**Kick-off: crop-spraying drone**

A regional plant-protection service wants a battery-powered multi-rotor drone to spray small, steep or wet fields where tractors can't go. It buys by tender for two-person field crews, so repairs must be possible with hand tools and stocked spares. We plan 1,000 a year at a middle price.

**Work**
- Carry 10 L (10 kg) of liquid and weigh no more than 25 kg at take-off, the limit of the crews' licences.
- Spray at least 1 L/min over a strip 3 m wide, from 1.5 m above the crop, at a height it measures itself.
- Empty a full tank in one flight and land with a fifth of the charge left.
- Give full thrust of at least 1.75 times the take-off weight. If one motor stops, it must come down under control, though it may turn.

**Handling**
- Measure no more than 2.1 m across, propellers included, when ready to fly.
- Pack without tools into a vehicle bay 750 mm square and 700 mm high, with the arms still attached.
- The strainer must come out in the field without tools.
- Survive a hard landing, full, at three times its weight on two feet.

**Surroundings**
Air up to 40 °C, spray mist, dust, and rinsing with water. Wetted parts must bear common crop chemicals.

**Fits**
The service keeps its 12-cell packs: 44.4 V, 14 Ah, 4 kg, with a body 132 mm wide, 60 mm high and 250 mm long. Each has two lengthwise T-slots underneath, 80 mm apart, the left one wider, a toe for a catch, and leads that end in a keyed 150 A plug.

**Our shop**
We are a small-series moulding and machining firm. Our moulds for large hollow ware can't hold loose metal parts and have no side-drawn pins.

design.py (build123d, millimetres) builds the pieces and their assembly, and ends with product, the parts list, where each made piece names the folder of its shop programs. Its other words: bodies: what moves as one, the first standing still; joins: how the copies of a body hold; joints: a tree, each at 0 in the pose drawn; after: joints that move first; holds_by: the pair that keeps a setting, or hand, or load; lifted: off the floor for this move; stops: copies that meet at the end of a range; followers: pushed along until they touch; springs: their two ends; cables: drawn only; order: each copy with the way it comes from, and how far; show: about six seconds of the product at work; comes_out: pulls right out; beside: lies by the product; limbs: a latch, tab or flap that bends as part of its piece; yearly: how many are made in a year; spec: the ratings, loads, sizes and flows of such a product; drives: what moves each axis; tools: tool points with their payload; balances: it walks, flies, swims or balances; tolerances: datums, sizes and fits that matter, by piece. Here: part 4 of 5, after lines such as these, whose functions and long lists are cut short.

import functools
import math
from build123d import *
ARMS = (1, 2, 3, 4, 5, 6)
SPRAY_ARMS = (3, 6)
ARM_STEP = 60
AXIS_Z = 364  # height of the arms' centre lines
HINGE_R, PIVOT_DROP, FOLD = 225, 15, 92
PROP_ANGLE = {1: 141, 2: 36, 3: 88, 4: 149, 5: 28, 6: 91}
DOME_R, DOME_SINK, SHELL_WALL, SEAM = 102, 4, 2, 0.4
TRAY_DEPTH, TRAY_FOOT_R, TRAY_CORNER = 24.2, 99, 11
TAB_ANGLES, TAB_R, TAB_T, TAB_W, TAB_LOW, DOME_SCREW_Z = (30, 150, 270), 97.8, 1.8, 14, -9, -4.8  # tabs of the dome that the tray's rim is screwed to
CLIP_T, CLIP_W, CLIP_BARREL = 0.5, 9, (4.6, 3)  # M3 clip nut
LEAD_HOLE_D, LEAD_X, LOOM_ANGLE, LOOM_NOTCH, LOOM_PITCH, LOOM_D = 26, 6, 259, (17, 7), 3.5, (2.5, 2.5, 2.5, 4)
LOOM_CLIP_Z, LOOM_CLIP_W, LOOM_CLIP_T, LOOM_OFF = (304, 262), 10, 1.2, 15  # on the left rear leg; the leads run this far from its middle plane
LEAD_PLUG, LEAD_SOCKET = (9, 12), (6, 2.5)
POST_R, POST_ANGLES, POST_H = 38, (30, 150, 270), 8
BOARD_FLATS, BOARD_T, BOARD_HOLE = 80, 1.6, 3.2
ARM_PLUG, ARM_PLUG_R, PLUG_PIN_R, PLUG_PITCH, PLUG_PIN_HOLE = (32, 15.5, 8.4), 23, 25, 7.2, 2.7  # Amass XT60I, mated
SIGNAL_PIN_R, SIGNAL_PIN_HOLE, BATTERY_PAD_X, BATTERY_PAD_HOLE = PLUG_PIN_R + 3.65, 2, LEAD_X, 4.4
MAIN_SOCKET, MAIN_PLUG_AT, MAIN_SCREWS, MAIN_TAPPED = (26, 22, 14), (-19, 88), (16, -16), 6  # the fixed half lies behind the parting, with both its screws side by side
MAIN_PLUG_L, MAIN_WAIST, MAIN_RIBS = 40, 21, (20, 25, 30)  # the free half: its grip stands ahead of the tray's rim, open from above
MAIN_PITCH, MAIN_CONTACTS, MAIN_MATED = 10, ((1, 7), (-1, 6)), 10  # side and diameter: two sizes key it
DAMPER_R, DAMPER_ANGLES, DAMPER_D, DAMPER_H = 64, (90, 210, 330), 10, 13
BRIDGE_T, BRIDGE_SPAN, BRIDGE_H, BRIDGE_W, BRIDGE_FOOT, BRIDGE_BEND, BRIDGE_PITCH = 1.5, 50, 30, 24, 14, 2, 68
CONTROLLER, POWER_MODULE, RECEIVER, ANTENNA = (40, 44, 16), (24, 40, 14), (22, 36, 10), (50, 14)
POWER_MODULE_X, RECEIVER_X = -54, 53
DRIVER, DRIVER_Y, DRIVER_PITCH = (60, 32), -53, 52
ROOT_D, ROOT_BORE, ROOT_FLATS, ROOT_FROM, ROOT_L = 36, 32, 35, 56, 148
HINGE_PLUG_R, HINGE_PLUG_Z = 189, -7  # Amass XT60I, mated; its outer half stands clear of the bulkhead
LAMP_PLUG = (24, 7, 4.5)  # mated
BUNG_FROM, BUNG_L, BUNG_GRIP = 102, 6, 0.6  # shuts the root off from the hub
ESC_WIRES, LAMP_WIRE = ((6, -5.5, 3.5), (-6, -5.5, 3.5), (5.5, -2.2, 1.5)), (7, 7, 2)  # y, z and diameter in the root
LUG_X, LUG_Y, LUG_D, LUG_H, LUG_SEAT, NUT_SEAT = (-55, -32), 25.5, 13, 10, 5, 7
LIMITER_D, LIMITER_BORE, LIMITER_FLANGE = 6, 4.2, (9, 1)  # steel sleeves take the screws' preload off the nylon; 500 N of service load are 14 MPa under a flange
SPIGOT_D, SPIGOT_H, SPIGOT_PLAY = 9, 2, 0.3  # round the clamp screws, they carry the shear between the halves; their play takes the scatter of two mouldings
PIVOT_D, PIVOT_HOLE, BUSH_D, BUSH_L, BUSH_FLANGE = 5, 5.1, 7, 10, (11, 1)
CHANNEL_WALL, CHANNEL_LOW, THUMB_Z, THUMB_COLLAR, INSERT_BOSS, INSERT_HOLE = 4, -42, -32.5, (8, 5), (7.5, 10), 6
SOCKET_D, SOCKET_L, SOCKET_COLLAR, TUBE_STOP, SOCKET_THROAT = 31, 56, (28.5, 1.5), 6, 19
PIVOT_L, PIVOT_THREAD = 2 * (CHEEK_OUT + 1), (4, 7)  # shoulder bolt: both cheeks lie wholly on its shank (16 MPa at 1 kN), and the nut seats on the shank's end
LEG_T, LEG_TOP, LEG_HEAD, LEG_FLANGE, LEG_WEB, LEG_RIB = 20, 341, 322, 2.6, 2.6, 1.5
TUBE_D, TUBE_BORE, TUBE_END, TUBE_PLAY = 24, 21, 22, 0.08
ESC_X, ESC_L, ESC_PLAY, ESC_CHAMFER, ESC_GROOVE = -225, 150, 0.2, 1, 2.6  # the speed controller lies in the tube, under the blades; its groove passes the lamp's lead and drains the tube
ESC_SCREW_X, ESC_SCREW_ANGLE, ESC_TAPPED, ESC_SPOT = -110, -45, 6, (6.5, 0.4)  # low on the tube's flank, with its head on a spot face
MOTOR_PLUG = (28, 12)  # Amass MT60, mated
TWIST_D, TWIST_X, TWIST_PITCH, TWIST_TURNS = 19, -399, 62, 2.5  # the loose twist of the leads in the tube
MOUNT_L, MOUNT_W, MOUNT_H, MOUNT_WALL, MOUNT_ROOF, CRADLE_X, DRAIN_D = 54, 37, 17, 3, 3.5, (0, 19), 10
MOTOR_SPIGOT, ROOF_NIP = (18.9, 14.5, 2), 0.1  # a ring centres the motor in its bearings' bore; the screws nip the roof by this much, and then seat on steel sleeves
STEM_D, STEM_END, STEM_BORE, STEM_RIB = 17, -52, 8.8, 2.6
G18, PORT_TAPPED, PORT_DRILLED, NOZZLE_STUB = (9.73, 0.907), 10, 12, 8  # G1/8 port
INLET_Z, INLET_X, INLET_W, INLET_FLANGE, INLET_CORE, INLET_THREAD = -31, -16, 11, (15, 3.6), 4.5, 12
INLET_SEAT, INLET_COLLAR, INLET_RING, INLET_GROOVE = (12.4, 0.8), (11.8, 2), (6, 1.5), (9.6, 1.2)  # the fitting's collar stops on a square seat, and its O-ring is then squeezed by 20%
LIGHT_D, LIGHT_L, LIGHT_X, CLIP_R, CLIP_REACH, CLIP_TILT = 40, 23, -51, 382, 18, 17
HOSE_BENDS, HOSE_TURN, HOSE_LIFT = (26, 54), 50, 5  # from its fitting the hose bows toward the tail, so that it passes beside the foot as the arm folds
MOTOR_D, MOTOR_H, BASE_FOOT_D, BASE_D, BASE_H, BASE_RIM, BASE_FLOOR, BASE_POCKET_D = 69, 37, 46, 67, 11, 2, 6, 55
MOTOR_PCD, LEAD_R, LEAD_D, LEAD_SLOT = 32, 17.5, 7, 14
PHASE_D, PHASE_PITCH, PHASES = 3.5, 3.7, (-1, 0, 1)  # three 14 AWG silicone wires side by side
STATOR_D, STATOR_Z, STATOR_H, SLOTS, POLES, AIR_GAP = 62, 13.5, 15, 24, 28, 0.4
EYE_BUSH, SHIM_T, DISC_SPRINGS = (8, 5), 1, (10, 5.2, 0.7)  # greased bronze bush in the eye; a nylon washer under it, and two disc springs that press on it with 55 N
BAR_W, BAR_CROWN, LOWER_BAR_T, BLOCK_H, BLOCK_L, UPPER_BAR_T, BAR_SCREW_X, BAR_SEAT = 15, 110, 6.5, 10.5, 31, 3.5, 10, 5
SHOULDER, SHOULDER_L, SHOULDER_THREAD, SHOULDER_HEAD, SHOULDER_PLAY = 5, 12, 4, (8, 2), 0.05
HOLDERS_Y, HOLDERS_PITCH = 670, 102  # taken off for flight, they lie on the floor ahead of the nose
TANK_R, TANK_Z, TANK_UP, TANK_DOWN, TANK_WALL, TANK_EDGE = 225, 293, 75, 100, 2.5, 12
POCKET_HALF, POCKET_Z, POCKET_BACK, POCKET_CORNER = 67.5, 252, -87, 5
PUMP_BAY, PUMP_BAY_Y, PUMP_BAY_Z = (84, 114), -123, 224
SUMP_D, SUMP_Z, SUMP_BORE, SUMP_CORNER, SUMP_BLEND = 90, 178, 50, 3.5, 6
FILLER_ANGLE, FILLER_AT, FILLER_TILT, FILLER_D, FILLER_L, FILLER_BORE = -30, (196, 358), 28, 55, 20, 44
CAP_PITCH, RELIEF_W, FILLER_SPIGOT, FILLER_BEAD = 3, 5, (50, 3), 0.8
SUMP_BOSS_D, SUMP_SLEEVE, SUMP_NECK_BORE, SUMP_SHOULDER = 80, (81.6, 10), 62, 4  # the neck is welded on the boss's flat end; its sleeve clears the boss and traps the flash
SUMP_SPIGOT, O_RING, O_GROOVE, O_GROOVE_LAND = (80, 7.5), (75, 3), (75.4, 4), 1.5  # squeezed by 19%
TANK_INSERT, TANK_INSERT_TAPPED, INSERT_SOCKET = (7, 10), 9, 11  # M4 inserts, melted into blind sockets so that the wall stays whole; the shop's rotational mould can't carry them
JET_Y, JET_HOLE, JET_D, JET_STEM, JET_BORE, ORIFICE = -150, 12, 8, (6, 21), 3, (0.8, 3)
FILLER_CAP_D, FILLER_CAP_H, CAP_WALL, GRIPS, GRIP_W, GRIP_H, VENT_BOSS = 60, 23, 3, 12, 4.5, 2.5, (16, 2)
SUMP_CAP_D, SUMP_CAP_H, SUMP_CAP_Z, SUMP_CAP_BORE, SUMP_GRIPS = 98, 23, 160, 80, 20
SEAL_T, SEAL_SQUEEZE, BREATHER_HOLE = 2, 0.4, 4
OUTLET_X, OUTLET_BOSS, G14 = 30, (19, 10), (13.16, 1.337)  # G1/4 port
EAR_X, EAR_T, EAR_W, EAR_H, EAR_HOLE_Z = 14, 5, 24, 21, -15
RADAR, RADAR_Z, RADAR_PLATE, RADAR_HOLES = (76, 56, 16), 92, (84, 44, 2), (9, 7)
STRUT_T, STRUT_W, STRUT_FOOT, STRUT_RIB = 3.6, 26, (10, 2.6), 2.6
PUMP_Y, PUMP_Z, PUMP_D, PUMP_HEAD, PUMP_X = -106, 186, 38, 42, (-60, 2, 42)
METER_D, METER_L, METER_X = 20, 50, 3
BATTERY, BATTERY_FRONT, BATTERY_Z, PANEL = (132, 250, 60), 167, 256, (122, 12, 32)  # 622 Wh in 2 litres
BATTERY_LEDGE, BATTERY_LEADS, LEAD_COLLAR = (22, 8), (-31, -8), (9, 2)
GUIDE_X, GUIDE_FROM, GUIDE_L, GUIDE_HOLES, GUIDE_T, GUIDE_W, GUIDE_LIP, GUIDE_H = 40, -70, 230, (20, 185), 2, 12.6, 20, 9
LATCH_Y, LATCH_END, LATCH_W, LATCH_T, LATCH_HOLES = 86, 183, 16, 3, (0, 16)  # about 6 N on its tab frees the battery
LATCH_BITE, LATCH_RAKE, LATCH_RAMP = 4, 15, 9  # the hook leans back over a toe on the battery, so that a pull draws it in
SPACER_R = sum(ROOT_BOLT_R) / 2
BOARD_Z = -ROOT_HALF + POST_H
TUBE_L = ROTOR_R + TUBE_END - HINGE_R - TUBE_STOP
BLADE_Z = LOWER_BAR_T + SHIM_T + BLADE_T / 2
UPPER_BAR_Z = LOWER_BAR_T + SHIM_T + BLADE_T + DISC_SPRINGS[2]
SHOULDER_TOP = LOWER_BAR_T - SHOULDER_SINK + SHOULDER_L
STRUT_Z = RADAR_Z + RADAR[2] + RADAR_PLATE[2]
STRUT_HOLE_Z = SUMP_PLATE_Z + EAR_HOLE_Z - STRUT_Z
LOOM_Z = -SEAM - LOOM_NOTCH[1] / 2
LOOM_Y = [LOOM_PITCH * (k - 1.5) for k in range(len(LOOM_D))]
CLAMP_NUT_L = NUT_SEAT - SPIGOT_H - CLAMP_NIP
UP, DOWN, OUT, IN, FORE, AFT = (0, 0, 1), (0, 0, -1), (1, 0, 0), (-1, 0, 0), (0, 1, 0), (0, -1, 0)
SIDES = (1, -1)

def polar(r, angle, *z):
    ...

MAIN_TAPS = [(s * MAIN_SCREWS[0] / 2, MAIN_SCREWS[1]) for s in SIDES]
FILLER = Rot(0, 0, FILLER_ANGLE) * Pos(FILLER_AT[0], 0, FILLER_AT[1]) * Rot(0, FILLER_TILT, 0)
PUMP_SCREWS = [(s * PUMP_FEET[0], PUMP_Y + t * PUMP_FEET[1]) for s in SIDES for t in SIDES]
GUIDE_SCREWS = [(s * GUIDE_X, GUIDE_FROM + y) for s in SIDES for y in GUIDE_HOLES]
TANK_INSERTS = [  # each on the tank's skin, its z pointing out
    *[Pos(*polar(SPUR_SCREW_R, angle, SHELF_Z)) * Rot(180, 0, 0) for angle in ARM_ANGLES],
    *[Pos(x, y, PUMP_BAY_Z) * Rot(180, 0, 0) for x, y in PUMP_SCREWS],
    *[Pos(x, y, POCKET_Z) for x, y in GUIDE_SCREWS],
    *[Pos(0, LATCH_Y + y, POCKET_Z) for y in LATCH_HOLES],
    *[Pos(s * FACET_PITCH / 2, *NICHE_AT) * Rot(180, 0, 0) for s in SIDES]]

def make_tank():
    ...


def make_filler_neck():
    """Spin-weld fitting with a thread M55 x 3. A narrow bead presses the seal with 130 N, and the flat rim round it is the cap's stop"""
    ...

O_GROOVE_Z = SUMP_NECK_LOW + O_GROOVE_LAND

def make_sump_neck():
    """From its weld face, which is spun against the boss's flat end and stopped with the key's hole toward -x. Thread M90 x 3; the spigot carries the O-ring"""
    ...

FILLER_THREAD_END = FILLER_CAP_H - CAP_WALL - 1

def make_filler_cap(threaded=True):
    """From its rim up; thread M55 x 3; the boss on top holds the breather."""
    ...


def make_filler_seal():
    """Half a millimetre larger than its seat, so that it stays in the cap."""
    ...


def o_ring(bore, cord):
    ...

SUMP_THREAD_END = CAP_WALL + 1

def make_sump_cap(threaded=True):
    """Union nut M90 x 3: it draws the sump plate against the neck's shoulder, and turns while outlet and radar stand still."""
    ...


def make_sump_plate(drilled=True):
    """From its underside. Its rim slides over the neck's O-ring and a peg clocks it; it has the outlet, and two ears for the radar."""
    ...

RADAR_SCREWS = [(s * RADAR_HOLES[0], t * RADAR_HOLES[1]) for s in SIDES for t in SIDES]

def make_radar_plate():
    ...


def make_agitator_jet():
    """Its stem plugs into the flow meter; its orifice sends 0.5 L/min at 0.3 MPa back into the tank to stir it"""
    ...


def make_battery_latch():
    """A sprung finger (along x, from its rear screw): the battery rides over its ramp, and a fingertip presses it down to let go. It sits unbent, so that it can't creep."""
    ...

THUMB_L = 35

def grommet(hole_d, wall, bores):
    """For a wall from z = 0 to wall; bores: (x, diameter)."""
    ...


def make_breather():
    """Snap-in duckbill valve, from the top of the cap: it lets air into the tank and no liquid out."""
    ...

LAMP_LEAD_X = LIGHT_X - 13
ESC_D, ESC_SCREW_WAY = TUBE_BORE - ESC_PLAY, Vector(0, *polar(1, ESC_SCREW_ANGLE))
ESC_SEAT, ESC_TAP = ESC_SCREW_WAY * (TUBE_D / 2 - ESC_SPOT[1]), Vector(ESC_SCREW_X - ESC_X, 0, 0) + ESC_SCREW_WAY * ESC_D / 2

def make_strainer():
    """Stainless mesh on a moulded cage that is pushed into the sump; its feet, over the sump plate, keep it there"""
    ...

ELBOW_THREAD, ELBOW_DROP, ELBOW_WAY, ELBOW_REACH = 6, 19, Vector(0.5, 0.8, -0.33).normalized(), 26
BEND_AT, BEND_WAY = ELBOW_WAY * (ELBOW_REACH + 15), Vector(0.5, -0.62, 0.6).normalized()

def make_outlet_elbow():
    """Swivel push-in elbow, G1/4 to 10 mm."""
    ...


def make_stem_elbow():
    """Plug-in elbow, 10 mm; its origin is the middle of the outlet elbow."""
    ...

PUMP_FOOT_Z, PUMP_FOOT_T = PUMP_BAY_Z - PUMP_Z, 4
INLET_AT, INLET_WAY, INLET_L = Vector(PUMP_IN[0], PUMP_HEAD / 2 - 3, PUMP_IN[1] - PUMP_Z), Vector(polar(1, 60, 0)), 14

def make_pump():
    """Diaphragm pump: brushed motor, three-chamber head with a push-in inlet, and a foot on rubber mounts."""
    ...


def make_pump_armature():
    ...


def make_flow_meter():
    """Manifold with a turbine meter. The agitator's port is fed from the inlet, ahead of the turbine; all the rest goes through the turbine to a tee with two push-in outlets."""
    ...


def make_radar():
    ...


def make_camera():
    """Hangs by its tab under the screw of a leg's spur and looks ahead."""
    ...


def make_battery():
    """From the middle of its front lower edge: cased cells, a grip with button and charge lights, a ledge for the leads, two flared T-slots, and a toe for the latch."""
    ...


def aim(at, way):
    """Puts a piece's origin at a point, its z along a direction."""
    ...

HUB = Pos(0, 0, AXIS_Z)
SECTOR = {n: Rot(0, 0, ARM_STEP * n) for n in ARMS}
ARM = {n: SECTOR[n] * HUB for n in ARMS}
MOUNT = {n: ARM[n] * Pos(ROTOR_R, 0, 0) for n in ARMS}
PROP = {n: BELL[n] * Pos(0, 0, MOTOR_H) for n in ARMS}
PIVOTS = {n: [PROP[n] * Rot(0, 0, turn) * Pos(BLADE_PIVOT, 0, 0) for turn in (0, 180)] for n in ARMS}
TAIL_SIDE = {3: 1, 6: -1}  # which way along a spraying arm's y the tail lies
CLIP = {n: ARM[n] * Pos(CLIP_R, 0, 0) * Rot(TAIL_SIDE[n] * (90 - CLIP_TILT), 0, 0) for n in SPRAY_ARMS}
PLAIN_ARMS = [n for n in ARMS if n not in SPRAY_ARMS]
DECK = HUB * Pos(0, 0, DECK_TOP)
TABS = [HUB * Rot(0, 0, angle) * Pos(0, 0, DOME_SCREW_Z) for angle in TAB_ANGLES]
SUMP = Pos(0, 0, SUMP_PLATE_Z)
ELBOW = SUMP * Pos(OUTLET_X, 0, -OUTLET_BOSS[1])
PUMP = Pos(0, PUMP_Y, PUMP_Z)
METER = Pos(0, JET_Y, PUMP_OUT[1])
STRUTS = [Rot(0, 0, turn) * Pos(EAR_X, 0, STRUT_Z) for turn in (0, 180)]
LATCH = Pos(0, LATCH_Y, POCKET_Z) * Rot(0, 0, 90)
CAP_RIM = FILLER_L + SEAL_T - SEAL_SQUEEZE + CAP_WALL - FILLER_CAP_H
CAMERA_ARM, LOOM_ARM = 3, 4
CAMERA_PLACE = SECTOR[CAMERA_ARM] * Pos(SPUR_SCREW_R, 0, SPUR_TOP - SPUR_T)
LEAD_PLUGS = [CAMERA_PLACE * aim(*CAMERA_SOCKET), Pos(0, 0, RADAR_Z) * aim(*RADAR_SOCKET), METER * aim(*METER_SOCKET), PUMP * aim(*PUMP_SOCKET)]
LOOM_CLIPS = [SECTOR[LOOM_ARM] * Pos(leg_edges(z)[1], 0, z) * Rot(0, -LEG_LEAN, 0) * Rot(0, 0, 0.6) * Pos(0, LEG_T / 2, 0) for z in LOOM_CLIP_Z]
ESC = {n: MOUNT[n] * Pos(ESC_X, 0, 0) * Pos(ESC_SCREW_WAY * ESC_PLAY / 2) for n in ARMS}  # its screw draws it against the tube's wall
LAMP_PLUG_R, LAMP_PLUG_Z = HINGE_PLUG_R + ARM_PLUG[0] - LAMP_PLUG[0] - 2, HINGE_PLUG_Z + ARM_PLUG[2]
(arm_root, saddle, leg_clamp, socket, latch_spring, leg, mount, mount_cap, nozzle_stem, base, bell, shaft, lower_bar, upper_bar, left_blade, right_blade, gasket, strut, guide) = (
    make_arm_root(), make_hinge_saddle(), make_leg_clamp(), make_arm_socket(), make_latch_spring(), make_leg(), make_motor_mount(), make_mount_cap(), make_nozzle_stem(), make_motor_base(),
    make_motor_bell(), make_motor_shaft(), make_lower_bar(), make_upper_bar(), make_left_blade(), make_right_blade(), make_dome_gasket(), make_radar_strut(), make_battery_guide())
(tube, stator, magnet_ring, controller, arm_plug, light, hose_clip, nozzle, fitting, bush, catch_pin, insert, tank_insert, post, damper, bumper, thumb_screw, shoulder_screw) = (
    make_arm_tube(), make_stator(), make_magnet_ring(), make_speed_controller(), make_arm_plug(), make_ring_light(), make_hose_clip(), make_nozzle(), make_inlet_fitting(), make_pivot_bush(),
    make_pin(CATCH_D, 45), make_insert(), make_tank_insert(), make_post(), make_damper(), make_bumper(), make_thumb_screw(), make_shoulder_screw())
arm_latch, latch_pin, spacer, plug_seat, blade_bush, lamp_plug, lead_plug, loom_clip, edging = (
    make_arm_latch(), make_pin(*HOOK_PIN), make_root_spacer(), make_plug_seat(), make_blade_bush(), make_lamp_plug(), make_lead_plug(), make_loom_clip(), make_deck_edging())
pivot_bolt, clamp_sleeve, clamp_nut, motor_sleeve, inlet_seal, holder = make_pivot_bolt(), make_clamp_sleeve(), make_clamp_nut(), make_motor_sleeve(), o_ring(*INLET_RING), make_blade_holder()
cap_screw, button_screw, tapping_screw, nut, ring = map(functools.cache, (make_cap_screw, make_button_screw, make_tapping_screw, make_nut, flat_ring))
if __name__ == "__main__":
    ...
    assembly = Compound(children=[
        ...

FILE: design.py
        *[PROP[n] * Pos(0, 0, UPPER_BAR_Z) * upper_bar for n in ARMS],  # Upper bar
        *[pivot * Pos(0, 0, LOWER_BAR_T) * ring(10, 5.3, SHIM_T) for n in ARMS for pivot in PIVOTS[n]],  # Blade washer
        *[pivot * Pos(0, 0, UPPER_BAR_Z - DISC_SPRINGS[2]) * ring(*DISC_SPRINGS) for n in ARMS for pivot in PIVOTS[n]],  # Blade spring
        *[pivot * Pos(0, 0, BLADE_Z) * blade_bush for n in ARMS for pivot in PIVOTS[n]],  # Blade bush
        *[pivot * Pos(0, 0, SHOULDER_TOP) * shoulder_screw for n in ARMS for pivot in PIVOTS[n]],  # Blade screw
        *[pivot * Pos(0, 0, BLADE_Z) * left_blade for n in ARMS[::2] for pivot in PIVOTS[n]],  # Left blade
        *[pivot * Pos(0, 0, BLADE_Z) * right_blade for n in ARMS[1::2] for pivot in PIVOTS[n]],  # Right blade
        Pos(0, 0, 0) * make_tank(),  # Tank-1
        FILLER * make_filler_neck(),  # Filler neck-1
        Pos(0, 0, SUMP_Z) * make_sump_neck(),  # Sump neck-1
        *[place * tank_insert for place in TANK_INSERTS],  # Tank insert
        FILLER * Pos(0, 0, CAP_RIM) * make_filler_cap(),  # Filler cap-1
        FILLER * Pos(0, 0, FILLER_L - SEAL_SQUEEZE) * make_filler_seal(),  # Filler seal-1
        FILLER * Pos(0, 0, CAP_RIM + FILLER_CAP_H + VENT_BOSS[1]) * make_breather(),  # Breather-1
        Pos(0, 0, SUMP_CAP_Z) * make_sump_cap(),  # Sump cap-1
        SUMP * make_sump_plate(),  # Sump plate-1
        Pos(0, 0, SUMP_Z + O_GROOVE_Z + O_GROOVE[1] / 2) * o_ring(*O_RING),  # Sump seal-1
        Pos(0, 0, SUMP_Z) * make_strainer(),  # Strainer-1
        ELBOW * make_outlet_elbow(),  # Outlet elbow-1
        ELBOW * Pos(0, 0, -ELBOW_DROP) * make_stem_elbow(),  # Stem elbow-1
        *[place * strut for place in STRUTS],  # Radar strut
        *[place * aim((STRUT_T, 0, STRUT_HOLE_Z), OUT) * button_screw(4, 16) for place in STRUTS],  # Strut screw
        *[place * aim((-EAR_T, 0, STRUT_HOLE_Z), IN) * nut(4) for place in STRUTS],  # Strut nut
        Pos(0, 0, RADAR_Z + RADAR[2]) * make_radar_plate(),  # Radar plate-1
        Pos(0, 0, RADAR_Z) * make_radar(),  # Radar-1
        *[Pos(x, y, STRUT_Z + STRUT_FOOT[1]) * button_screw(3, 10) for x, y in RADAR_SCREWS],  # Radar screw
        PUMP * make_pump(),  # Pump-1
        PUMP * make_pump_armature(),  # Pump armature-1
        *[aim((x, y, PUMP_Z + PUMP_FOOT_Z - PUMP_FOOT_T), DOWN) * button_screw(4, 10) for x, y in PUMP_SCREWS],  # Pump screw
        METER * make_flow_meter(),  # Flow meter-1
        Pos(0, JET_Y, PUMP_BAY_Z) * grommet(JET_HOLE, TANK_WALL, [(0, JET_D - 0.4)]),  # Jet grommet-1
        Pos(0, JET_Y, PUMP_BAY_Z) * make_agitator_jet(),  # Agitator jet-1
        CAMERA_PLACE * make_camera(),  # Camera-1
        *[place * lead_plug for place in LEAD_PLUGS],  # Lead plug
        *[place * loom_clip for place in LOOM_CLIPS],  # Loom clip
        *[place * button_screw(4, 8) for place in TANK_INSERTS[-2:]],  # Blanking screw
        *[Pos(s * GUIDE_X, GUIDE_FROM, POCKET_Z) * guide for s in SIDES],  # Battery guide
        *[Pos(x, y, POCKET_Z + GUIDE_T) * button_screw(4, 8) for x, y in GUIDE_SCREWS],  # Guide screw
        LATCH * make_battery_latch(),  # Battery latch-1
        *[LATCH * Pos(x, 0, LATCH_T) * button_screw(4, 10) for x in LATCH_HOLES],  # Latch screw
        Pos(0, BATTERY_FRONT, BATTERY_Z) * make_battery(),  # Battery-1
        *[Pos(s * HOLDERS_PITCH / 2, HOLDERS_Y + k * HOLDERS_PITCH, 0) * Rot(0, 0, 90) * holder for k in range(len(ARMS) // 2) for s in SIDES],  # Blade holder
    ])


# ---------------------------------------------------------------- product


def point(place, *xyz):
    return [round(v, 3) for v in (place * Pos(*xyz)).position]


def way_of(place, way):
    return [round(v, 5) for v in ((place * Pos(*way)).position - place.position).normalized()]


def copies(name, count, first=1):
    return [f"{name}-{k}" for k in range(first, first + count)]


def of_arm(n, *kinds):
    """The copies on arm n of each kind: a name, or (name, copies an arm)."""
    return [copy for kind in kinds for name, per in [(kind, 1) if isinstance(kind, str) else kind] for copy in copies(name, per, (n - 1) * per + 1)]


def blades(n):
    return copies("Left blade" if n % 2 else "Right blade", 2, (n - 1) // 2 * 2 + 1)


def lower_cap(n):
    return f"Nozzle stem-{SPRAY_ARMS.index(n) + 1}" if n in SPRAY_ARMS else f"Mount cap-{PLAIN_ARMS.index(n) + 1}"


def root_bung(n):
    return f"Lamp bung-{SPRAY_ARMS.index(n) + 1}" if n in SPRAY_ARMS else f"Root bung-{PLAIN_ARMS.index(n) + 1}"


def lamp_plugs(n):
    return [f"Lamp plug-{SPRAY_ARMS.index(n) + 1}"] if n in SPRAY_ARMS else []


def spray_parts(n):
    """Hose clip, light, nozzle, inlet fitting and its seal."""
    k = SPRAY_ARMS.index(n) + 1 if n in SPRAY_ARMS else 0
    return [f"Hose clip-{k}", ("Red light-1", "Green light-1")[k - 1], f"Nozzle-{k}", f"Inlet fitting-{k}", f"Inlet seal-{k}"] if k else []


def thread(d, pitch, start, end, male=False):
    return {"male": male, "d": d, "pitch": pitch, "from": list(start), "to": list(end)}


def made(material, finish, **more):
    return {"material": material, "finish": finish, **more}


def unit(name, finish, grams, material="ABS", **more):
    return {"bought": name, "finish": finish, "grams": grams, "material": material, **more}


BLACK, WHITE, NYLON = "#202022 plastic", "#ecece8 plastic", "PA6-GF30"
BLACK_ANODISED, RED_ANODISED, STAINLESS = "#141416 anodised", "#b81e24 anodised", "stainless steel"
MOTOR_KIT = "frameless outrunner motor 6215, 160 rpm/V, 44 V 1000 W"
PUMP_UNIT = "diaphragm pump with DC motor 12 V 25 W, FKM valves, 1.7 L/min at 0.3 MPa, bypass at 0.45 MPa"
MADE = {
    "Dome": made("ASA", "#f2f2ee plastic"),
    "Hub tray": made("ASA", "#1c2260 plastic"),
    "Dome gasket": made("foam", "black rubber"),
    "Lower plate": made("aluminium 6061-T6", BLACK_ANODISED),
    "Upper plate": made("aluminium 6061-T6", BLACK_ANODISED),
    "Deck": made("aluminium 6061-T6", BLACK_ANODISED),
    "Antenna bridge": made("aluminium 5052-H32", "aluminium"),
    "Power board": made("FR4", "green plastic"),
    "Driver board": made("FR4", "green plastic"),
    "Arm root": made("aluminium 6063-T6", "aluminium"),
    "Root spacer": made("aluminium 6061-T6", "aluminium"),
    "Plug seat": made(NYLON, BLACK),
    "Hinge saddle": made(NYLON, BLACK),
    "Leg clamp": made(NYLON, BLACK),
    "Arm socket": made(NYLON, BLACK),
    "Arm latch": made("sintered stainless steel", "blackened steel"),
    "Latch spring": made("stainless steel 304", STAINLESS),
    "Leg": made(NYLON, BLACK),
    "Motor mount": made(NYLON, "#dcdcde plastic"),
    "Mount cap": made(NYLON, "#dcdcde plastic"),
    "Nozzle stem": made(NYLON, "#dcdcde plastic", threads=[thread(*G18, (0, 0, STEM_END), (0, 0, STEM_END + PORT_TAPPED))]),
    "Motor base": made("aluminium 6061-T6", BLACK_ANODISED),
    "Motor bell": made("aluminium 6061-T6", BLACK_ANODISED),
    "Motor shaft": made("stainless steel 303", STAINLESS),
    "Lower bar": made("aluminium 7075-T6", RED_ANODISED),
    "Upper bar": made("aluminium 7075-T6", RED_ANODISED),
    "Blade bush": made("phosphor bronze", "bronze"),
    "Left blade": made(NYLON, "#38383a plastic"),
    "Right blade": made(NYLON, "#38383a plastic"),
    "Blade holder": made("foam", "black rubber"),
    "Tank": made("HDPE", WHITE),
    "Filler neck": made("HDPE", WHITE, threads=[thread(FILLER_D, CAP_PITCH, (0, 0, FILLER_L - SEAL_SQUEEZE), (0, 0, 0), True)]),
    "Sump neck": made("HDPE", WHITE, threads=[thread(SUMP_D, CAP_PITCH, (0, 0, -SUMP_SHOULDER), (0, 0, SUMP_SLEEVE[1]), True)]),
    "Filler cap": made("PP", "#3434a8 plastic", threads=[thread(FILLER_D, CAP_PITCH, (0, 0, 0), (0, 0, FILLER_THREAD_END - RELIEF_W))]),
    "Filler seal": made("rubber FKM", "black rubber"),
    "Sump cap": made("PP", "#dcdcde plastic", threads=[thread(SUMP_D, CAP_PITCH, (0, 0, SUMP_CAP_H), (0, 0, SUMP_THREAD_END + RELIEF_W))]),
    "Sump plate": made("PP", "#dcdcde plastic", threads=[thread(*G14, (OUTLET_X, 0, -OUTLET_BOSS[1]), (OUTLET_X, 0, CAP_WALL))]),
    "Radar strut": made(NYLON, WHITE),
    "Radar plate": made("aluminium 6061-T6", BLACK_ANODISED),
    "Agitator jet": made("acetal (POM)", WHITE),
    "Battery guide": made("PA6", BLACK),
    "Battery latch": made("acetal (POM)", WHITE),
}
# Every screw that runs in a metal thread goes in with medium threadlocker, and the pipe threads with PTFE tape; no join says so
STANDARD = {
    "ISO7380 M3x5": ["Board screw"], "ISO7380 M3x6": ["Plug screw", "Damper screw"], "ISO7380 M3x8": ["Tray screw"], "ISO7380 M3x10": ["Radar screw", "Bridge screw"],
    "ISO7380 M4x8": ["Guide screw", "Blanking screw"], "ISO7380 M4x10": ["Motor screw", "Pump screw", "Latch screw"], "ISO7380 M4x16": ["Strut screw"], "ISO7380 M4x45": ["Root bolt"],
    "ISO7380 M5x8": ["Shaft screw"], "ISO4762 M3x8": ["Lock screw"], "ISO4762 M3x10": ["Bar screw"], "ISO4762 M3x18": ["Pinch screw"], "ISO4762 M4x18": ["Spur screw"],
    "ISO4762 M4x16": ["Clamp screw"], "TAPPING 2.9x9.5": ["Seat screw"], "TAPPING 2.9x13": ["Mount screw"], "TAPPING 4.2x16": ["Tie screw"], "ISO2338 4x24": ["Latch pin"],
    "ISO10511 M3": ["Bridge nut", "Pinch nut"], "ISO10511 M4": ["Pivot nut", "Strut nut", "Root nut"], "ISO7089 M5": ["Pivot washer", "Shaft washer"],
}
BOUGHT = {
    **{name: {"bought": size, "finish": STAINLESS, "material": "stainless steel 304"} for size, names in STANDARD.items() for name in names},
    "Dome screw": {"bought": "ISO7380 M3x10", "finish": "blackened steel", "material": "stainless steel 304"},
    "Controller screw": {"bought": "ISO7380 M3x6", "finish": "blackened steel", "material": "stainless steel 304"},
    "Pivot bolt": unit(f"hexagon-head shoulder bolt {PIVOT_D} x {PIVOT_L}, M4, stainless", STAINLESS, 10, "stainless steel 304",
                       threads=[thread(PIVOT_THREAD[0], 0.7, (0, 0, -PIVOT_L), (0, 0, -PIVOT_L - PIVOT_THREAD[1]), True)]),
    "Clamp sleeve": unit(f"flanged knurled compression limiter for M4, {LIMITER_D} x {LUG_SEAT + SPIGOT_H}, flange {LIMITER_FLANGE[0]}, stainless", STAINLESS, 1.1, "stainless steel 303"),
    "Clamp nut": unit(f"flanged knurled press-in nut M4, {LIMITER_D} x {CLAMP_NUT_L:g}, flange {LIMITER_FLANGE[0]}, stainless", STAINLESS, 1, "stainless steel 303",
                      threads=[thread(4, 0.7, (0, 0, LIMITER_FLANGE[1]), (0, 0, -CLAMP_NUT_L))]),
    "Motor sleeve": unit(f"knurled compression limiter for M4, {LIMITER_D} x {MOUNT_ROOF - ROOF_NIP:g}, stainless", STAINLESS, 0.4, "stainless steel 303"),
    "Spur washer": unit("thick washer DIN 7349 M4, stainless", STAINLESS, 1.2, "stainless steel 304"),
    "Catch pin": unit("grooved pin ISO 8740 5 x 45, stainless", STAINLESS, 7, "stainless steel 303"),
    "Clip nut": unit("U-clip nut M3 for a 1.5 to 2 mm panel, stainless", STAINLESS, 0.9, "stainless spring steel 301", threads=[thread(3, 0.5, (-TAB_T, 0, 0), (-TAB_T - CLIP_BARREL[1], 0, 0))]),
    "Blade washer": {"bought": "NYLON M5", "finish": BLACK},
    "Blade spring": unit("disc spring pair DIN 2093 C 10 x 5.2 x 0.25, rim to rim, 1.1 high when free, stainless", STAINLESS, 0.2, "stainless spring steel 301"),
    "Bearing spring": unit("wave spring washer 8.2 x 11.3 x 0.15, 1.7 high when free, stainless", STAINLESS, 0.1, "stainless spring steel 301"),
    "Sump seal": {"bought": "ORING {}x{}".format(*O_RING), "finish": "black rubber", "material": "rubber FKM"},
    "Inlet seal": {"bought": "ORING {}x{}".format(*INLET_RING), "finish": "black rubber", "material": "rubber FKM"},
    "Leg insert": {"bought": "INSERT M5x6"},
    "Bearing outer ring": {"bought": "BEARING 698"},
    "Bearing inner ring": {"bought": "BEARING 698"},

    "Blade screw": unit(f"low-head shoulder screw {SHOULDER} x {SHOULDER_L}, M4, stainless, hardened to 50 HRC and ground, with a nylon patch on its thread", "#606064 paint", 2.6, "stainless steel 420",
                        threads=[thread(4, 0.7, (0, 0, -SHOULDER_L), (0, 0, -SHOULDER_L - SHOULDER_THREAD), True)]),
    "Thumb screw": unit("wing screw M5 x 35, stainless, plastic head with collar, nylon locking patch", BLACK, 7, "stainless steel 304", threads=[thread(5, 0.8, (0, 0, 0), (0, 0, -THUMB_L), True)]),
    "Pivot bush": unit("flanged plain bush 5 x 7 x 10, polymer", "#8c8c80 plastic", 0.4, "acetal (POM)"),
    "Tank insert": unit("blind knurled heat-set insert M4 x 10 for a 7 mm hole, stainless", STAINLESS, 2.4, "stainless steel 316", threads=[thread(4, 0.7, (0, 0, 0), (0, 0, -TANK_INSERT_TAPPED))]),
    "Post": unit("hexagon spacer M3 x 8, tapped through", "brass", 1.2, "brass C360", threads=[thread(3, 0.5, (0, 0, 0), (0, 0, POST_H))]),
    "Damper": unit("rubber bobbin mount 10 x 13, M3", "black rubber", 3, "rubber NR", threads=[thread(3, 0.5, (0, 0, 0), (0, 0, 5)), thread(3, 0.5, (0, 0, DAMPER_H), (0, 0, DAMPER_H - 5))]),
    "Foot pad": unit("push-in rubber bumper 16", "#9a9a9a rubber", 2.5, "rubber EPDM"),
    "Root sleeve": unit("closed-cell foam ring 35 x 41.6 x 6", "#d0d0d0 rubber", 0.5, "foam"),
    "Root bung": unit("split cable bung 32 with three holes", "black rubber", 5, "silicone"),
    "Lamp bung": unit("split cable bung 32 with four holes", "black rubber", 5, "silicone"),
    "Loom grommet": unit("split four-way edge grommet 17 x 7", "black rubber", 0.5, "rubber EPDM"),
    "Motor grommet": unit("oval three-hole grommet 14 x 7", "black rubber", 0.5, "silicone"),
    "Deck edging": unit("oval open grommet 50 x 16 for a 2 mm panel", "black rubber", 1.2, "rubber EPDM"),
    "Loom clip": unit("self-adhesive flat cable clip 17, with a hinged lid", BLACK, 0.8, "PA6"),
    "Lead plug": unit("sealed, keyed push-pull plug 9 mm, 7 A", BLACK, 2, "PA6"),
    "Lamp plug": unit("sealed two-pole connector pair 3 A", BLACK, 1, "PA6"),
    "Vent patch": unit("self-adhesive membrane vent 10", WHITE, 0.1, "PET"),
    "Breather": unit("snap-in duckbill valve 4, FKM", "black rubber", 0.3, "rubber FKM"),
    "Lead grommet": unit("two-hole cable grommet 26", "black rubber", 3.5, "rubber EPDM"),
    "Jet grommet": unit("tank grommet 12 x 8, FKM", "black rubber", 1.2, "rubber FKM"),
    "Arm tube": unit(f"carbon fibre tube {TUBE_D} x {TUBE_BORE} x {TUBE_L:g}, 120 C epoxy, cut and drilled", "#2c2c2e plastic", 71, "carbon fibre"),
    "Stator": unit(MOTOR_KIT, "copper", 160, "electrical steel M270-35A"),
    "Magnet ring": unit(MOTOR_KIT, BLACK_ANODISED, 80, "mild steel S235"),
    "Speed controller": unit(f"in-tube brushless speed controller 12S 50 A, potted in an anodised aluminium case {ESC_D:g} x {ESC_L}", BLACK_ANODISED, 95, "aluminium 6061-T6",
                             threads=[thread(3, 0.5, ESC_TAP, ESC_TAP - ESC_SCREW_WAY * ESC_TAPPED)]),  # slid in with thermal paste of 1 W/m K, which fills its play
    "Motor plug": unit("MT60 three-pole connector pair 60 A", "#e8c020 plastic", 7, "PA6"),
    **{name: unit("XT60I connector pair 60 A with signal pin", "#e8c020 plastic", 8, "PA6") for name in ("Arm plug", "Hinge plug")},
    "Main socket": unit("panel-mount half of a keyed anti-spark connector, 150 A, 300 A peak", BLACK, 17, "PA6", threads=[thread(3, 0.5, (x, y, 0), (x, y, -MAIN_TAPPED)) for x, y in MAIN_TAPS]),
    "Main plug": unit("cable half of a keyed anti-spark connector, with grip, 150 A, 300 A peak", BLACK, 22, "PA6"),
    "Flight controller": unit("flight controller 5 V 3 W with gyros and barometer", BLACK, 55),
    "Power module": unit("power module, 44 V in, 5 V 3 A and 12 V 8 A out, each with its own current limit", BLACK, 35),
    "Radio receiver": unit("radio control and telemetry receiver 5 V 0.5 W", BLACK, 14),
    "Satellite receiver": unit("satellite receiver with compass 5 V 0.5 W", BLACK, 35),
    "Radar": unit("height radar 24 GHz 12 V 2 W, sealed", BLACK, 85, threads=[thread(3, 0.5, (x, y, RADAR[2]), (x, y, RADAR[2] - 7)) for x, y in RADAR_SCREWS]),
    "Camera": unit("colour camera 12 V 1 W, sealed", BLACK, 14),
    "Red light": unit("LED ring light 12 V 2 W, red", "#ff3040 plastic", 16, "PC"),
    "Green light": unit("LED ring light 12 V 2 W, green", "#20e0a0 plastic", 16, "PC"),
    "Hose clip": unit("double clip for tube 24 and hose 8", BLACK, 2, "PA6"),
    "Nozzle": unit("fan nozzle 110-015 with filter, anti-drip valve and cap, G1/8", "#1c9c70 plastic", 9, "acetal (POM)", threads=[thread(*G18, (0, 0, 0), (0, 0, NOZZLE_STUB), True)]),
    "Inlet fitting": unit("push-in fitting M6 with O-ring collar for 8 mm hose, stainless", STAINLESS, 9, "stainless steel 316", threads=[thread(6, 1, (0, 0, 0), (0, 0, -INLET_THREAD), True)]),
    "Strainer": unit("tank strainer 50, 50 mesh", WHITE, 9, "PP"),
    "Outlet elbow": unit("swivel push-in elbow G1/4 for 10 mm hose", WHITE, 14, "acetal (POM)", threads=[thread(*G14, (0, 0, 0), (0, 0, ELBOW_THREAD), True)]),
    "Stem elbow": unit("plug-in elbow 10 mm", WHITE, 7, "acetal (POM)"),
    "Pump": unit(PUMP_UNIT, BLACK, 230, "PP"),
    "Pump armature": unit(PUMP_UNIT, "copper", 70, "copper"),
    "Flow meter": unit("spray manifold with turbine flow meter 5 V 0.1 W: one push-in return port ahead of the turbine, two outlets behind it", WHITE, 25, "acetal (POM)"),
    "Battery": unit("smart lithium battery pack 12S 44.4 V 14 Ah with protection and thermistor", "#28282c plastic", 4000, "PC"),
}


def put(copy_names, place=None, way=UP, travel=20, **more):
    return {"put": [copy_names] if isinstance(copy_names, str) else copy_names, "from": way_of(place or Pos(), way), "travel": travel, **more}


def led_in(copy, *moves):
    return {"put": [copy], "path": moves}


def first(copy):
    return {"put": [copy]}


def group(name, steps, place=None, way=UP, travel=20):
    return [{"group": name, "steps": steps}, put("@" + name, place, way, travel)]


def root_steps(n):
    plugs = [first(f"Plug seat-{n}"), put(f"Hinge plug-{n}"), *map(put, lamp_plugs(n))]
    return [
        first(f"Arm root-{n}"), put(root_bung(n), ARM[n], OUT, 105), *group(f"hinge plug {n}", plugs, ARM[n], OUT, 30), put(f"Seat screw-{n}", way=DOWN), put(f"Root sleeve-{n}", ARM[n], IN, 55),
        put(f"Root spacer-{n}", ARM[n], IN, 35)]


def motor_steps(n):
    outer, inner = of_arm(n, ("Bearing outer ring", 2)), of_arm(n, ("Bearing inner ring", 2))
    return [
        first(f"Motor base-{n}"), put([outer[0], inner[0]], way=DOWN), put([outer[1], inner[1]]), put(f"Motor grommet-{n}"), put(f"Stator-{n}", travel=25),
        *group(f"bell {n}", [first(f"Motor bell-{n}"), put(f"Motor shaft-{n}", travel=40), put(f"Magnet ring-{n}", way=DOWN, travel=35), put(f"Bearing spring-{n}", way=DOWN, travel=30)], travel=35),
        put(f"Shaft washer-{n}", way=DOWN), put(f"Shaft screw-{n}", way=DOWN),
        *group(f"mount {n}", [first(f"Motor mount-{n}"), put(of_arm(n, ("Motor sleeve", 4)))], way=DOWN), put(of_arm(n, ("Motor screw", 4)), way=DOWN, travel=25)]


def arm_steps(n):
    at, spray, bushes = ARM[n], spray_parts(n), of_arm(n, ("Pivot bush", 2))
    return [
        first(f"Arm socket-{n}"), put(bushes[0], at, FORE), put(bushes[1], at, AFT), put(f"Latch spring-{n}"), put(f"Arm latch-{n}"), put(f"Latch pin-{n}", at, FORE, 30),
        put(f"Arm tube-{n}", at, OUT, 55), put(f"Lock screw-{n}"), put(of_arm(n, ("Pinch nut", 2)), at, FORE), put(of_arm(n, ("Pinch screw", 2)), at, AFT, 25),
        *[put(copy, at, OUT, travel) for copy, travel in zip(spray, (300, 80))],
        *group(f"controller {n}", [first(f"Speed controller-{n}"), put(f"Motor plug-{n}", at, OUT)], at, OUT, TUBE_END - ESC_X + 5),
        *group(f"motor {n}", motor_steps(n), travel=30), put(f"Controller screw-{n}", at, ESC_SCREW_WAY), put(lower_cap(n), way=DOWN), put(of_arm(n, ("Mount screw", 4)), way=DOWN, travel=30),
        *([*group(f"inlet {n}", [first(spray[3]), put(spray[4], at, OUT)], at, IN), put(spray[2], way=DOWN)] if spray else [])]


def propeller_steps(n):
    """Washers and blades are threaded on the two screws, which stand in the upper bar."""
    stack = [first(f"Upper bar-{n}"), put(of_arm(n, ("Blade screw", 2))), put(of_arm(n, ("Blade spring", 2)), way=DOWN),
             *[step for copy, bush in zip(blades(n), of_arm(n, ("Blade bush", 2))) for step in group(f"bushed {copy}", [first(bush), put(copy)], way=DOWN)], put(of_arm(n, ("Blade washer", 2)), way=DOWN)]
    return [put(f"Lower bar-{n}"), put(of_arm(n, ("Bar screw", 2))), *group(f"propeller {n}", stack)]


def pivot_steps(n):
    """Each washer is threaded on the bolt."""
    at, washers, travel = ARM[n], of_arm(n, ("Pivot washer", 2)), PIVOT_L + PIVOT_THREAD[1] + 2
    return [*group(f"pivot {n}", [first(f"Pivot bolt-{n}"), put(washers[0], at, AFT, travel)], at, FORE, travel), put(washers[1], at, AFT), put(f"Pivot nut-{n}", at, AFT)]


DECK_STEPS = [
    first("Deck-1"), put(copies("Deck edging", 2)), put(["Flight controller-1", "Power module-1", "Radio receiver-1"]), put("Antenna bridge-1", travel=30), put(copies("Bridge screw", 2)), put(copies("Bridge nut", 2), way=DOWN),
    put("Satellite receiver-1"), put(copies("Post", 2, 4)), put(copies("Board screw", 2, 6), way=DOWN), put("Driver board-1"), put(copies("Board screw", 2, 4))]
SUMP_STEPS = [
    first("Sump plate-1"), put("Sump cap-1", way=DOWN, travel=45),
    *group("radar", [first("Radar-1"), put("Radar plate-1"), put(copies("Radar strut", 2)), put(copies("Radar screw", 4))], way=DOWN),
    *[step for k, place in enumerate(STRUTS, 1) for step in (put(f"Strut nut-{k}", way=DOWN), put(f"Strut screw-{k}", place, OUT))],
    led_in("Outlet elbow-1", (0, 0, -ELBOW_THREAD - 0.2), (40, 0, -ELBOW_THREAD - 0.2)), put("Stem elbow-1", way=tuple(ELBOW_WAY))]
TANK_STEPS = [
    first("Tank-1"), *[put(copy, place, travel=INSERT_SOCKET) for copy, place in zip(copies("Tank insert", len(TANK_INSERTS)), TANK_INSERTS)],
    put("Filler neck-1", FILLER), put("Sump neck-1", way=DOWN, travel=25), put("Sump seal-1", way=DOWN), put(copies("Blanking screw", 2), way=DOWN),
    put("Jet grommet-1", way=DOWN), put("Agitator jet-1", way=DOWN), put(copies("Battery guide", 2)), put(copies("Guide screw", 4)), put("Battery latch-1"), put(copies("Latch screw", 2)),
    *group("pump", [{"put": ["Pump-1", "Pump armature-1"]}, put("Flow meter-1", way=AFT)], way=DOWN, travel=40), put(copies("Pump screw", 4), way=DOWN, travel=65),
    put("Strainer-1", way=DOWN, travel=30), *group("sump", SUMP_STEPS, way=DOWN, travel=30),
    *group("filler cap", [first("Filler cap-1"), put("Filler seal-1", FILLER, DOWN, 25), put("Breather-1", FILLER, DOWN, 25)], FILLER, UP, 25)]
ORDER = [
    first("Lower plate-1"),
    *group("power board", [first("Power board-1"), put(copies("Arm plug", 6)), put(copies("Post", 3), way=DOWN), put(copies("Board screw", 3))]),
    *[step for n in ARMS for step in group(f"root {n}", root_steps(n), travel=40)],
    *group("upper plate", [first("Upper plate-1"), put(copies("Damper", 3)), put(copies("Damper screw", 3), way=DOWN)]),
    put(copies("Root bolt", 12), way=DOWN, travel=50), put(copies("Root nut", 12)),
    *group("tray", [first("Hub tray-1"), put(["Lead grommet-1", "Loom grommet-1", "Vent patch-1"]), put("Main socket-1", way=DOWN), put(copies("Plug screw", 2))], way=DOWN, travel=30),
    put(copies("Tray screw", 3), way=DOWN),
    *[step for n in ARMS for step in (
        {"group": f"saddle {n}", "steps": [first(f"Hinge saddle-{n}"), put(of_arm(n, ("Clamp sleeve", 4)))]},
        led_in(f"@saddle {n}", *[polar(r, ARM_STEP * n, z) for r, z in ((0, 2.5), (25, 2.5), (25, 65))]),
        *group(f"leg clamp {n}", [first(f"Leg clamp-{n}"), put(f"Leg insert-{n}", ARM[n], IN), put(of_arm(n, ("Clamp nut", 4)), way=DOWN)], way=DOWN, travel=40))],
    put(copies("Clamp screw", 24), travel=25), *[put(of_arm(n, ("Tie screw", 2)), ARM[n], OUT, 45) for n in ARMS],
    *[step for n in ARMS for step in (*group(f"arm {n}", arm_steps(n), ARM[n], OUT, 30), *pivot_steps(n), put(f"Catch pin-{n}", ARM[n], FORE, 50))],
    *group("tank", TANK_STEPS, way=DOWN, travel=80),
    *[step for n in ARMS for step in (*group(f"leg {n}", [first(f"Leg-{n}"), put(f"Foot pad-{n}", way=DOWN)], way=DOWN, travel=130),
                                      led_in(f"Thumb screw-{n}", *[polar(THUMB_L + CHANNEL_WALL + 1, ARM_STEP * n, z) for z in (0, -60)]))],
    put("Camera-1", way=DOWN), *[step for n in ARMS for step in group(f"spur screw {n}", [first(f"Spur screw-{n}"), put(f"Spur washer-{n}")], way=DOWN)],
    put(copies("Loom clip", 2), SECTOR[LOOM_ARM], OUT), *[put(copy, place, travel=8) for copy, place in zip(copies("Lead plug", 4), LEAD_PLUGS)],
    *group("deck", DECK_STEPS), put(copies("Damper screw", 3, 4)), put(copies("Dome gasket", 6)),
    *group("dome", [first("Dome-1"), put(copies("Clip nut", 3), way=DOWN)], travel=100), *[put(copy, tab, OUT, 12) for copy, tab in zip(copies("Dome screw", 3), TABS)],
    *[step for n in ARMS for step in propeller_steps(n)],
    put("Battery-1", way=FORE, travel=290, aside={"battery latch": [0, 0, -LATCH_BITE - 0.5]}), put("Main plug-1", way=FORE),
    *[put(copy) for copy in copies("Blade holder", len(ARMS))]]


def lead(d, finish, stations):
    """A cable through (body, point, heading) stations. A heading that is left out runs from the station before to the one after; a sharp turn gets a point on its arc."""
    spots = [Vector(at) for _, at, _ in stations]
    runs = [(b - a).normalized() for a, b in zip(spots, spots[1:])]
    ways = [Vector(heading or a + b).normalized() for (_, _, heading), a, b in zip(stations, [runs[0], *runs], [*runs, runs[-1]])]
    through = [(stations[0][0], spots[0], ways[0])]
    for (body, _, _), a, b, leaves, arrives in zip(stations[1:], spots, spots[1:], ways, ways[1:]):
        if (turn := leaves.get_angle(arrives)) > 60:
            reach = (b - a).length / math.cos(math.radians(turn / 4)) ** 2
            through.append((body, (a + b) / 2 + (leaves - arrives) * reach / 8, ((b - a) * 6 - (leaves + arrives) * reach).normalized()))
        through.append((body, b, arrives))
    return {"d": d, "finish": finish, "through": [[body, [round(v, 2) for v in at], [round(v, 4) for v in way]] for body, at, way in through]}


def on(place, *spots, body="frame"):
    """Stations in a place's coordinates: x, y, z and, if it is set, the heading."""
    return [(body, point(place, x, y, z), way_of(place, heading[0]) if heading else None) for x, y, z, *heading in spots]


RED, DARK, SIGNAL, HOSE, WORLD = "#c82020 rubber", "black rubber", "white rubber", "#e8e8e8 rubber", Pos()
PLUG_END, PLUG_Z = ARM_PLUG_R + ARM_PLUG[0], AXIS_Z - TRAY_DEPTH - MAIN_SOCKET[2] / 2
PORT_Y, PORT_Z, DRIVER_TOP = CONTROLLER[1] / 2 - 1, CONTROLLER[2] / 2, POST_H + BOARD_T
MODULE_Y, MODULE_Z = POWER_MODULE[1] / 2 - 1, POWER_MODULE[2] / 2
ESC_PINS = ((PLUG_PITCH / 2, 0), (-PLUG_PITCH / 2, 180), (0, 270))  # plus, minus and throttle: y in the hinge plug, and angle in the twist
SIGNAL_AT, TAP_AT = (0, 33.5), polar(33, 210)  # header and power module's socket on the power board
DRIVER_PORTS = {"supply": (-21, -10), "signal": (-6, 11), "pump": (21, -10), 3: (-21, 10), 6: (21, 10)}


def driver_port(name, rise=0):
    return (DRIVER_PORTS[name][0], DRIVER_Y + DRIVER_PORTS[name][1], DRIVER_TOP + rise)


def slack(d, angle):
    """A lead lies in a loose twist in the tube, from which the folding hinge draws 25 mm; it starts at this angle about the tube's axis."""
    r = (TWIST_D - d) / 2
    return [(TWIST_X + TWIST_PITCH * k / 4, *polar(r, angle + 90 * k), (TWIST_PITCH, *polar(math.tau * r, angle + 90 * (k + 1)))) for k in range(1, round(4 * TWIST_TURNS))]


def phase_wire(n, k):
    """From its pin of the motor plug, up through the slots of tube and mount, to a coil of the stator."""
    arm, y, pin_z, rise = f"arm {n}", k * PHASE_PITCH, 1.7 if k else -3.4, MOUNT_H - MOUNT_ROOF
    return lead(PHASE_D, DARK, on(ESC[n], (ESC_L + MOTOR_PLUG[0], 0.8 * y, pin_z, OUT), body=arm)
                + on(MOUNT[n], (pin_z - rise - LEAD_R, y, pin_z, OUT), (-LEAD_R, y, rise, UP), (-LEAD_R, y, MOUNT_H + BASE_FLOOR, UP), (-LEAD_R - 1, 1.2 * y, MOUNT_H + STATOR_Z - 2), body=arm))


def arm_cables(n):
    """Arm plug to hinge plug, bowed so that the arm plug can be drawn back; on through hinge and tube to the speed controller; then the three phase wires."""
    at, arm, middle = ARM[n], f"arm {n}", HINGE_PLUG_Z + ARM_PLUG[2] / 2
    return [
        *[cable for (y, z, d), (pin_y, angle), finish in zip(ESC_WIRES, ESC_PINS, (RED, DARK, SIGNAL)) for cable in (
            lead(d, finish, on(at, (PLUG_END, y, z, OUT), (SPACER_R, y, z + 4, OUT), (BUNG_FROM - 2, y, z, OUT), (BUNG_FROM + 2 * BUNG_L, y, z, OUT), (HINGE_PLUG_R, pin_y, middle, OUT))),
            lead(d, DARK, on(at, (HINGE_PLUG_R + ARM_PLUG[0], pin_y, middle, OUT)) + on(at, (HINGE_R + TUBE_STOP, pin_y, middle, OUT), body=arm)
                 + on(MOUNT[n], *slack(d, angle), (ESC_X, -pin_y, 0, OUT), body=arm)))],
        *[phase_wire(n, k) for k in PHASES]]


def spray_cables(n):
    """The light's lead inside the arm, with its plug in the hinge, and the hose under the tank and along the arm."""
    at, arm, tail = ARM[n], f"arm {n}", TAIL_SIDE[n]
    side, (y, z, d), plug_z, groove_z = -tail, LAMP_WIRE, LAMP_PLUG_Z + LAMP_PLUG[2] / 2, (ESC_GROOVE - ESC_D) / 2
    mouth, (cos, sin) = INLET_X - 18, polar(1, HOSE_TURN)
    bend, crest = [(mouth - r * sin, r * (1 - cos) * tail) for r in (HOSE_BENDS[0], sum(HOSE_BENDS))]
    return [
        lead(d, DARK, on(DECK, (*driver_port(n), UP), (*driver_port(n, 8), UP), (19 * side, -35.5, 25, (-side / 3, 1, 0)), (17 * side, -28, 17.6, DOWN), (17 * side, -28, -4, DOWN))
             + on(at, (30, 19 * tail, 12), (ROOT_FROM + 2, y, z + 1), (BUNG_FROM - 6, y, z, OUT), (LAMP_PLUG_R - 32, y, z, OUT), (LAMP_PLUG_R, 0, plug_z, OUT))),
        lead(d, DARK, on(at, (LAMP_PLUG_R + LAMP_PLUG[0], 0, plug_z, OUT)) + on(at, (HINGE_R + TUBE_STOP + 4, 0, plug_z, OUT), body=arm)
             + on(MOUNT[n], *slack(d, 90), body=arm) + on(ESC[n], (0, 0, groove_z, OUT), body=arm) + on(MOUNT[n], (LAMP_LEAD_X - 6, 0, groove_z, OUT), (LAMP_LEAD_X, 0, -11.5, (1, 0, -0.85)), (-56, 0, -15, OUT), (LIGHT_X, 0, -15, OUT), body=arm)),
        lead(8, HOSE, on(METER, (METER_X + side * METER_L / 2, 0, 0, (side, 0, 0))) + on(SECTOR[n], (66, 136 * tail, 197), (112, 88 * tail, 205), (165, 44 * tail, 218), (214, 25 * tail, 252), (256, 24 * tail, 296))
             + on(CLIP[n], (-6, 0, -CLIP_REACH, OUT), (6, 0, -CLIP_REACH, OUT), body=arm) + on(MOUNT[n], (*crest, INLET_Z + HOSE_LIFT, (1, 0, -0.15)), (*bend, INLET_Z, (cos, -sin * tail, 0)), (mouth, 0, INLET_Z, OUT), body=arm))]


def belly_lead(k, start, *tail):
    """Down through the deck, out by the grommet in the tray's rim, through two clips on the left rear leg, and on to its plug; k: its place in the loom."""
    shift = LOOM_Y[k]
    clips = [station for clip in LOOM_CLIPS for station in on(clip, *[(shift, LOOM_OFF - LEG_T / 2, s * LOOM_CLIP_W / 2, DOWN) for s in SIDES])]
    return lead(LOOM_D[k], DARK, on(DECK, *start) + on(HUB, (shift, -38, 12), (shift - 3, -58, 1)) + on(HUB * Rot(0, 0, LOOM_ANGLE), (86, shift, LOOM_Z, OUT), (DOME_R + 3, shift, LOOM_Z, OUT))
                + on(SECTOR[LOOM_ARM], (135, 35 + shift, 356), (175, 30 + shift, 346)) + clips + on(SECTOR[LOOM_ARM], (188 + shift, 19, 220 - shift)) + on(WORLD, *tail)
                + on(LEAD_PLUGS[k], (0, 0, LEAD_PLUG[1], DOWN)))


def port_down(x, side=-1):
    """From a socket of the flight controller down through the deck's slot."""
    return [(x, side * PORT_Y, PORT_Z, (0, side, 0)), (x, side * (PORT_Y + 10), PORT_Z - 10, DOWN)]


# Supply rails, and what hangs on them:
#   44.4 V, 70 A in hover, 135 A at rated torque, 205 A for seconds: battery, with its own protection -> two 8 AWG leads -> main plug -> main socket -> power board. Pulling the plug is the hard stop;
#     the handset's stop key reaches the flight controller by radio, which then disarms all six speed controllers. If the link is lost in flight, it lands first and disarms them on the ground.
#   44.4 V, 50 A each: power board J1 to J6 (XT60I: two 14 AWG leads and the throttle wire) -> hinge plug (XT60I, the same pins) -> two twisted 14 AWG leads and the throttle wire
#     -> speed controller in the tube, under the propeller -> motor plug (MT60) -> three 14 AWG wires -> stator. No brakes, no encoders.
#   44.4 V, 2 A: power board, fuse F1 (4 A), J9 -> power module.
#   12 V, 8 A: power module -> driver board J1. Fuse F1 (3.5 A, slow), J2 -> plug -> pump (2.1 A, 5.2 A as it starts; switched by Q1, which opens after 0.3 s over 3 A at the shunt R6, read by the amplifier U3);
#     fuse F2 (0.75 A), J3 and J4 -> lamp plugs -> ring lights (0.2 A each, switched by Q2); fuse F3 (0.25 A) -> the board's own controller.
#   5 V, 3 A and 12 V, 0.5 A: power module -> flight controller, which feeds and reads satellite receiver, radio receiver, flow meter, radar and camera by one lead each; the last three plug in under the tank.
#   Signals: flight controller -> power board J8 (six throttles, pack voltage, ground) and driver board J5 (pump, lights, ground).
#   Liquid: tank -> strainer -> sump -> elbows -> suction hose -> pump -> agitator jet (0.5 L/min), and turbine -> two hoses to the nozzles (0.6 L/min each at 0.3 MPa). Air enters by the breather.
CABLES = [
    *[cable for finish, s in ((RED, 1), (DARK, -1)) for x in [MAIN_PLUG_AT[0] + s * MAIN_PITCH / 2] for cable in (
        lead(6, finish, on(WORLD, (BATTERY_LEADS[0] + s * MAIN_PITCH / 2, BATTERY_FRONT + BATTERY_LEADS[1], BATTERY_Z + BATTERY[2] - BATTERY_LEDGE[1] + LEAD_COLLAR[1], UP), body="battery")
             + on(WORLD, (x, MAIN_PLUG_AT[1] + MAIN_PLUG_L, PLUG_Z, AFT), body="main plug")),
        lead(6, finish, on(WORLD, (x, MAIN_PLUG_AT[1] - MAIN_SOCKET[1], PLUG_Z, AFT), (x + 2, 34, 327.3, (0.25, -1, -0.7)), (BATTERY_PAD_X * s - 10, 17.5, 321, (0.5, -1, 0)))
             + on(HUB, (BATTERY_PAD_X * s, 0, -TRAY_DEPTH, UP), (BATTERY_PAD_X * s, 0, BOARD_Z, UP))))],
    *[cable for n in ARMS for cable in arm_cables(n)],
    *[cable for n in SPRAY_ARMS for cable in spray_cables(n)],
    lead(3.5, DARK, on(HUB, (*TAP_AT, BOARD_Z + BOARD_T, UP), (-22, -27, 16)) + on(DECK, (-19, -33.5, 0, UP), (-32, -36, 15, (-1, -0.1, 0)), (POWER_MODULE_X + 4, -MODULE_Y, MODULE_Z, FORE))),
    lead(4, DARK, on(DECK, (POWER_MODULE_X - 4, -MODULE_Y, MODULE_Z, AFT), (-53, -42, 17), (-35, -58, 32, (1, -0.5, 0)), (*driver_port("supply", 8), DOWN), (*driver_port("supply"), DOWN))),
    lead(2.5, DARK, on(DECK, (POWER_MODULE_X, MODULE_Y, MODULE_Z, FORE), (-33, 40, PORT_Z, OUT), (-12, PORT_Y, PORT_Z, AFT))),
    lead(2.5, DARK, on(DECK, (RECEIVER_X, RECEIVER[1] / 2 - 1, RECEIVER[2] / 2, FORE), (32, 40, 7, IN), (12, PORT_Y, PORT_Z, AFT))),
    lead(2.5, DARK, on(DECK, (0, ANTENNA[0] / 2, BRIDGE_H + 5, FORE), (2, 38, 21, DOWN), (4, PORT_Y, PORT_Z, AFT))),
    lead(3, "#808080 rubber", on(DECK, *port_down(-4, 1)) + on(HUB, (*SIGNAL_AT, BOARD_Z + BOARD_T, DOWN))),
    lead(2, SIGNAL, on(DECK, (-4, -PORT_Y, PORT_Z, AFT), (-4, -28, 16, UP), (-5, -35, 24, AFT), (*driver_port("signal", 7), DOWN), (*driver_port("signal"), DOWN))),
    belly_lead(0, port_down(-12), (-82, -112, 205), (-130, -70, 204), (-159, -34, 208)),
    belly_lead(1, port_down(4), (-68, -134, 196), (-64, -140, 164), (-32, -98, 126), (-6, -62, 102)),
    belly_lead(2, port_down(12), (-52, -160, 190), (-26, -154, 160)),
    belly_lead(3, [(*driver_port("pump"), UP), (*driver_port("pump", 7), UP), (14.5, -49, 32, (-0.45, 1, 0)), (8, -35, 16, DOWN), (8, -35, -2, DOWN)],
               (-68, -158, 199), (-86, -142, 190), (-92, -122, 181)),
    lead(10, HOSE, on(ELBOW * Pos(0, 0, -ELBOW_DROP), (*(BEND_AT + BEND_WAY * 18), tuple(BEND_WAY))) + on(WORLD, (67, -20, 163, (-0.25, -0.85, 0.45)))
         + on(PUMP, (*(INLET_AT + INLET_WAY * INLET_L), tuple(-INLET_WAY)))),
]

ROTOR_RATED, ROTOR_PEAK, ROTOR_RPM = 1.8, 2.5, 5500  # N m: 30 A and 42 A at 160 rpm/V
SPIN = {n: 1 if n % 2 else -1 for n in ARMS}

STOWED = {n: (ARM_STEP * n + 90 - PROP_ANGLE[n] + 180) % 360 - 180 for n in ARMS}  # the rotor's turn that sets its bars square to the arm


def every(joint, value):
    return {joint.format(n): value(n) if callable(value) else value for n in ARMS}


product = {
    "name": "Folding crop-spraying hexacopter, 10 L",
    "yearly": 1000,
    "pieces": {**{name: {"folder": name.lower().replace(" ", "_"), **piece} for name, piece in MADE.items()}, **BOUGHT},
    "bodies": {
        "frame": ["Lower plate-1"],
        **{f"arm {n}": [*of_arm(n, "Arm socket", ("Pivot bush", 2), "Latch spring", "Latch pin", ("Pinch screw", 2), ("Pinch nut", 2), "Lock screw", "Arm tube", "Motor mount", ("Mount screw", 4),
                                "Speed controller", "Controller screw", "Motor plug", ("Motor sleeve", 4), ("Motor screw", 4), "Motor base", "Motor grommet", "Stator", ("Bearing outer ring", 2)), lower_cap(n), *spray_parts(n)] for n in ARMS},
        **{f"latch {n}": [f"Arm latch-{n}"] for n in ARMS},
        **{f"rotor {n}": of_arm(n, "Motor bell", "Magnet ring", "Motor shaft", ("Bearing inner ring", 2), "Bearing spring", "Shaft washer", "Shaft screw", "Lower bar", ("Bar screw", 2), "Upper bar",
                                ("Blade washer", 2), ("Blade spring", 2), ("Blade screw", 2)) for n in ARMS},
        **{f"blade {n}{letter}": pair for n in ARMS for letter, *pair in zip("ab", blades(n), of_arm(n, ("Blade bush", 2)))},
        "pump armature": ["Pump armature-1"],
        "battery": ["Battery-1"],
        "main plug": ["Main plug-1"],
        "filler cap": ["Filler cap-1", "Filler seal-1", "Breather-1"],
    },
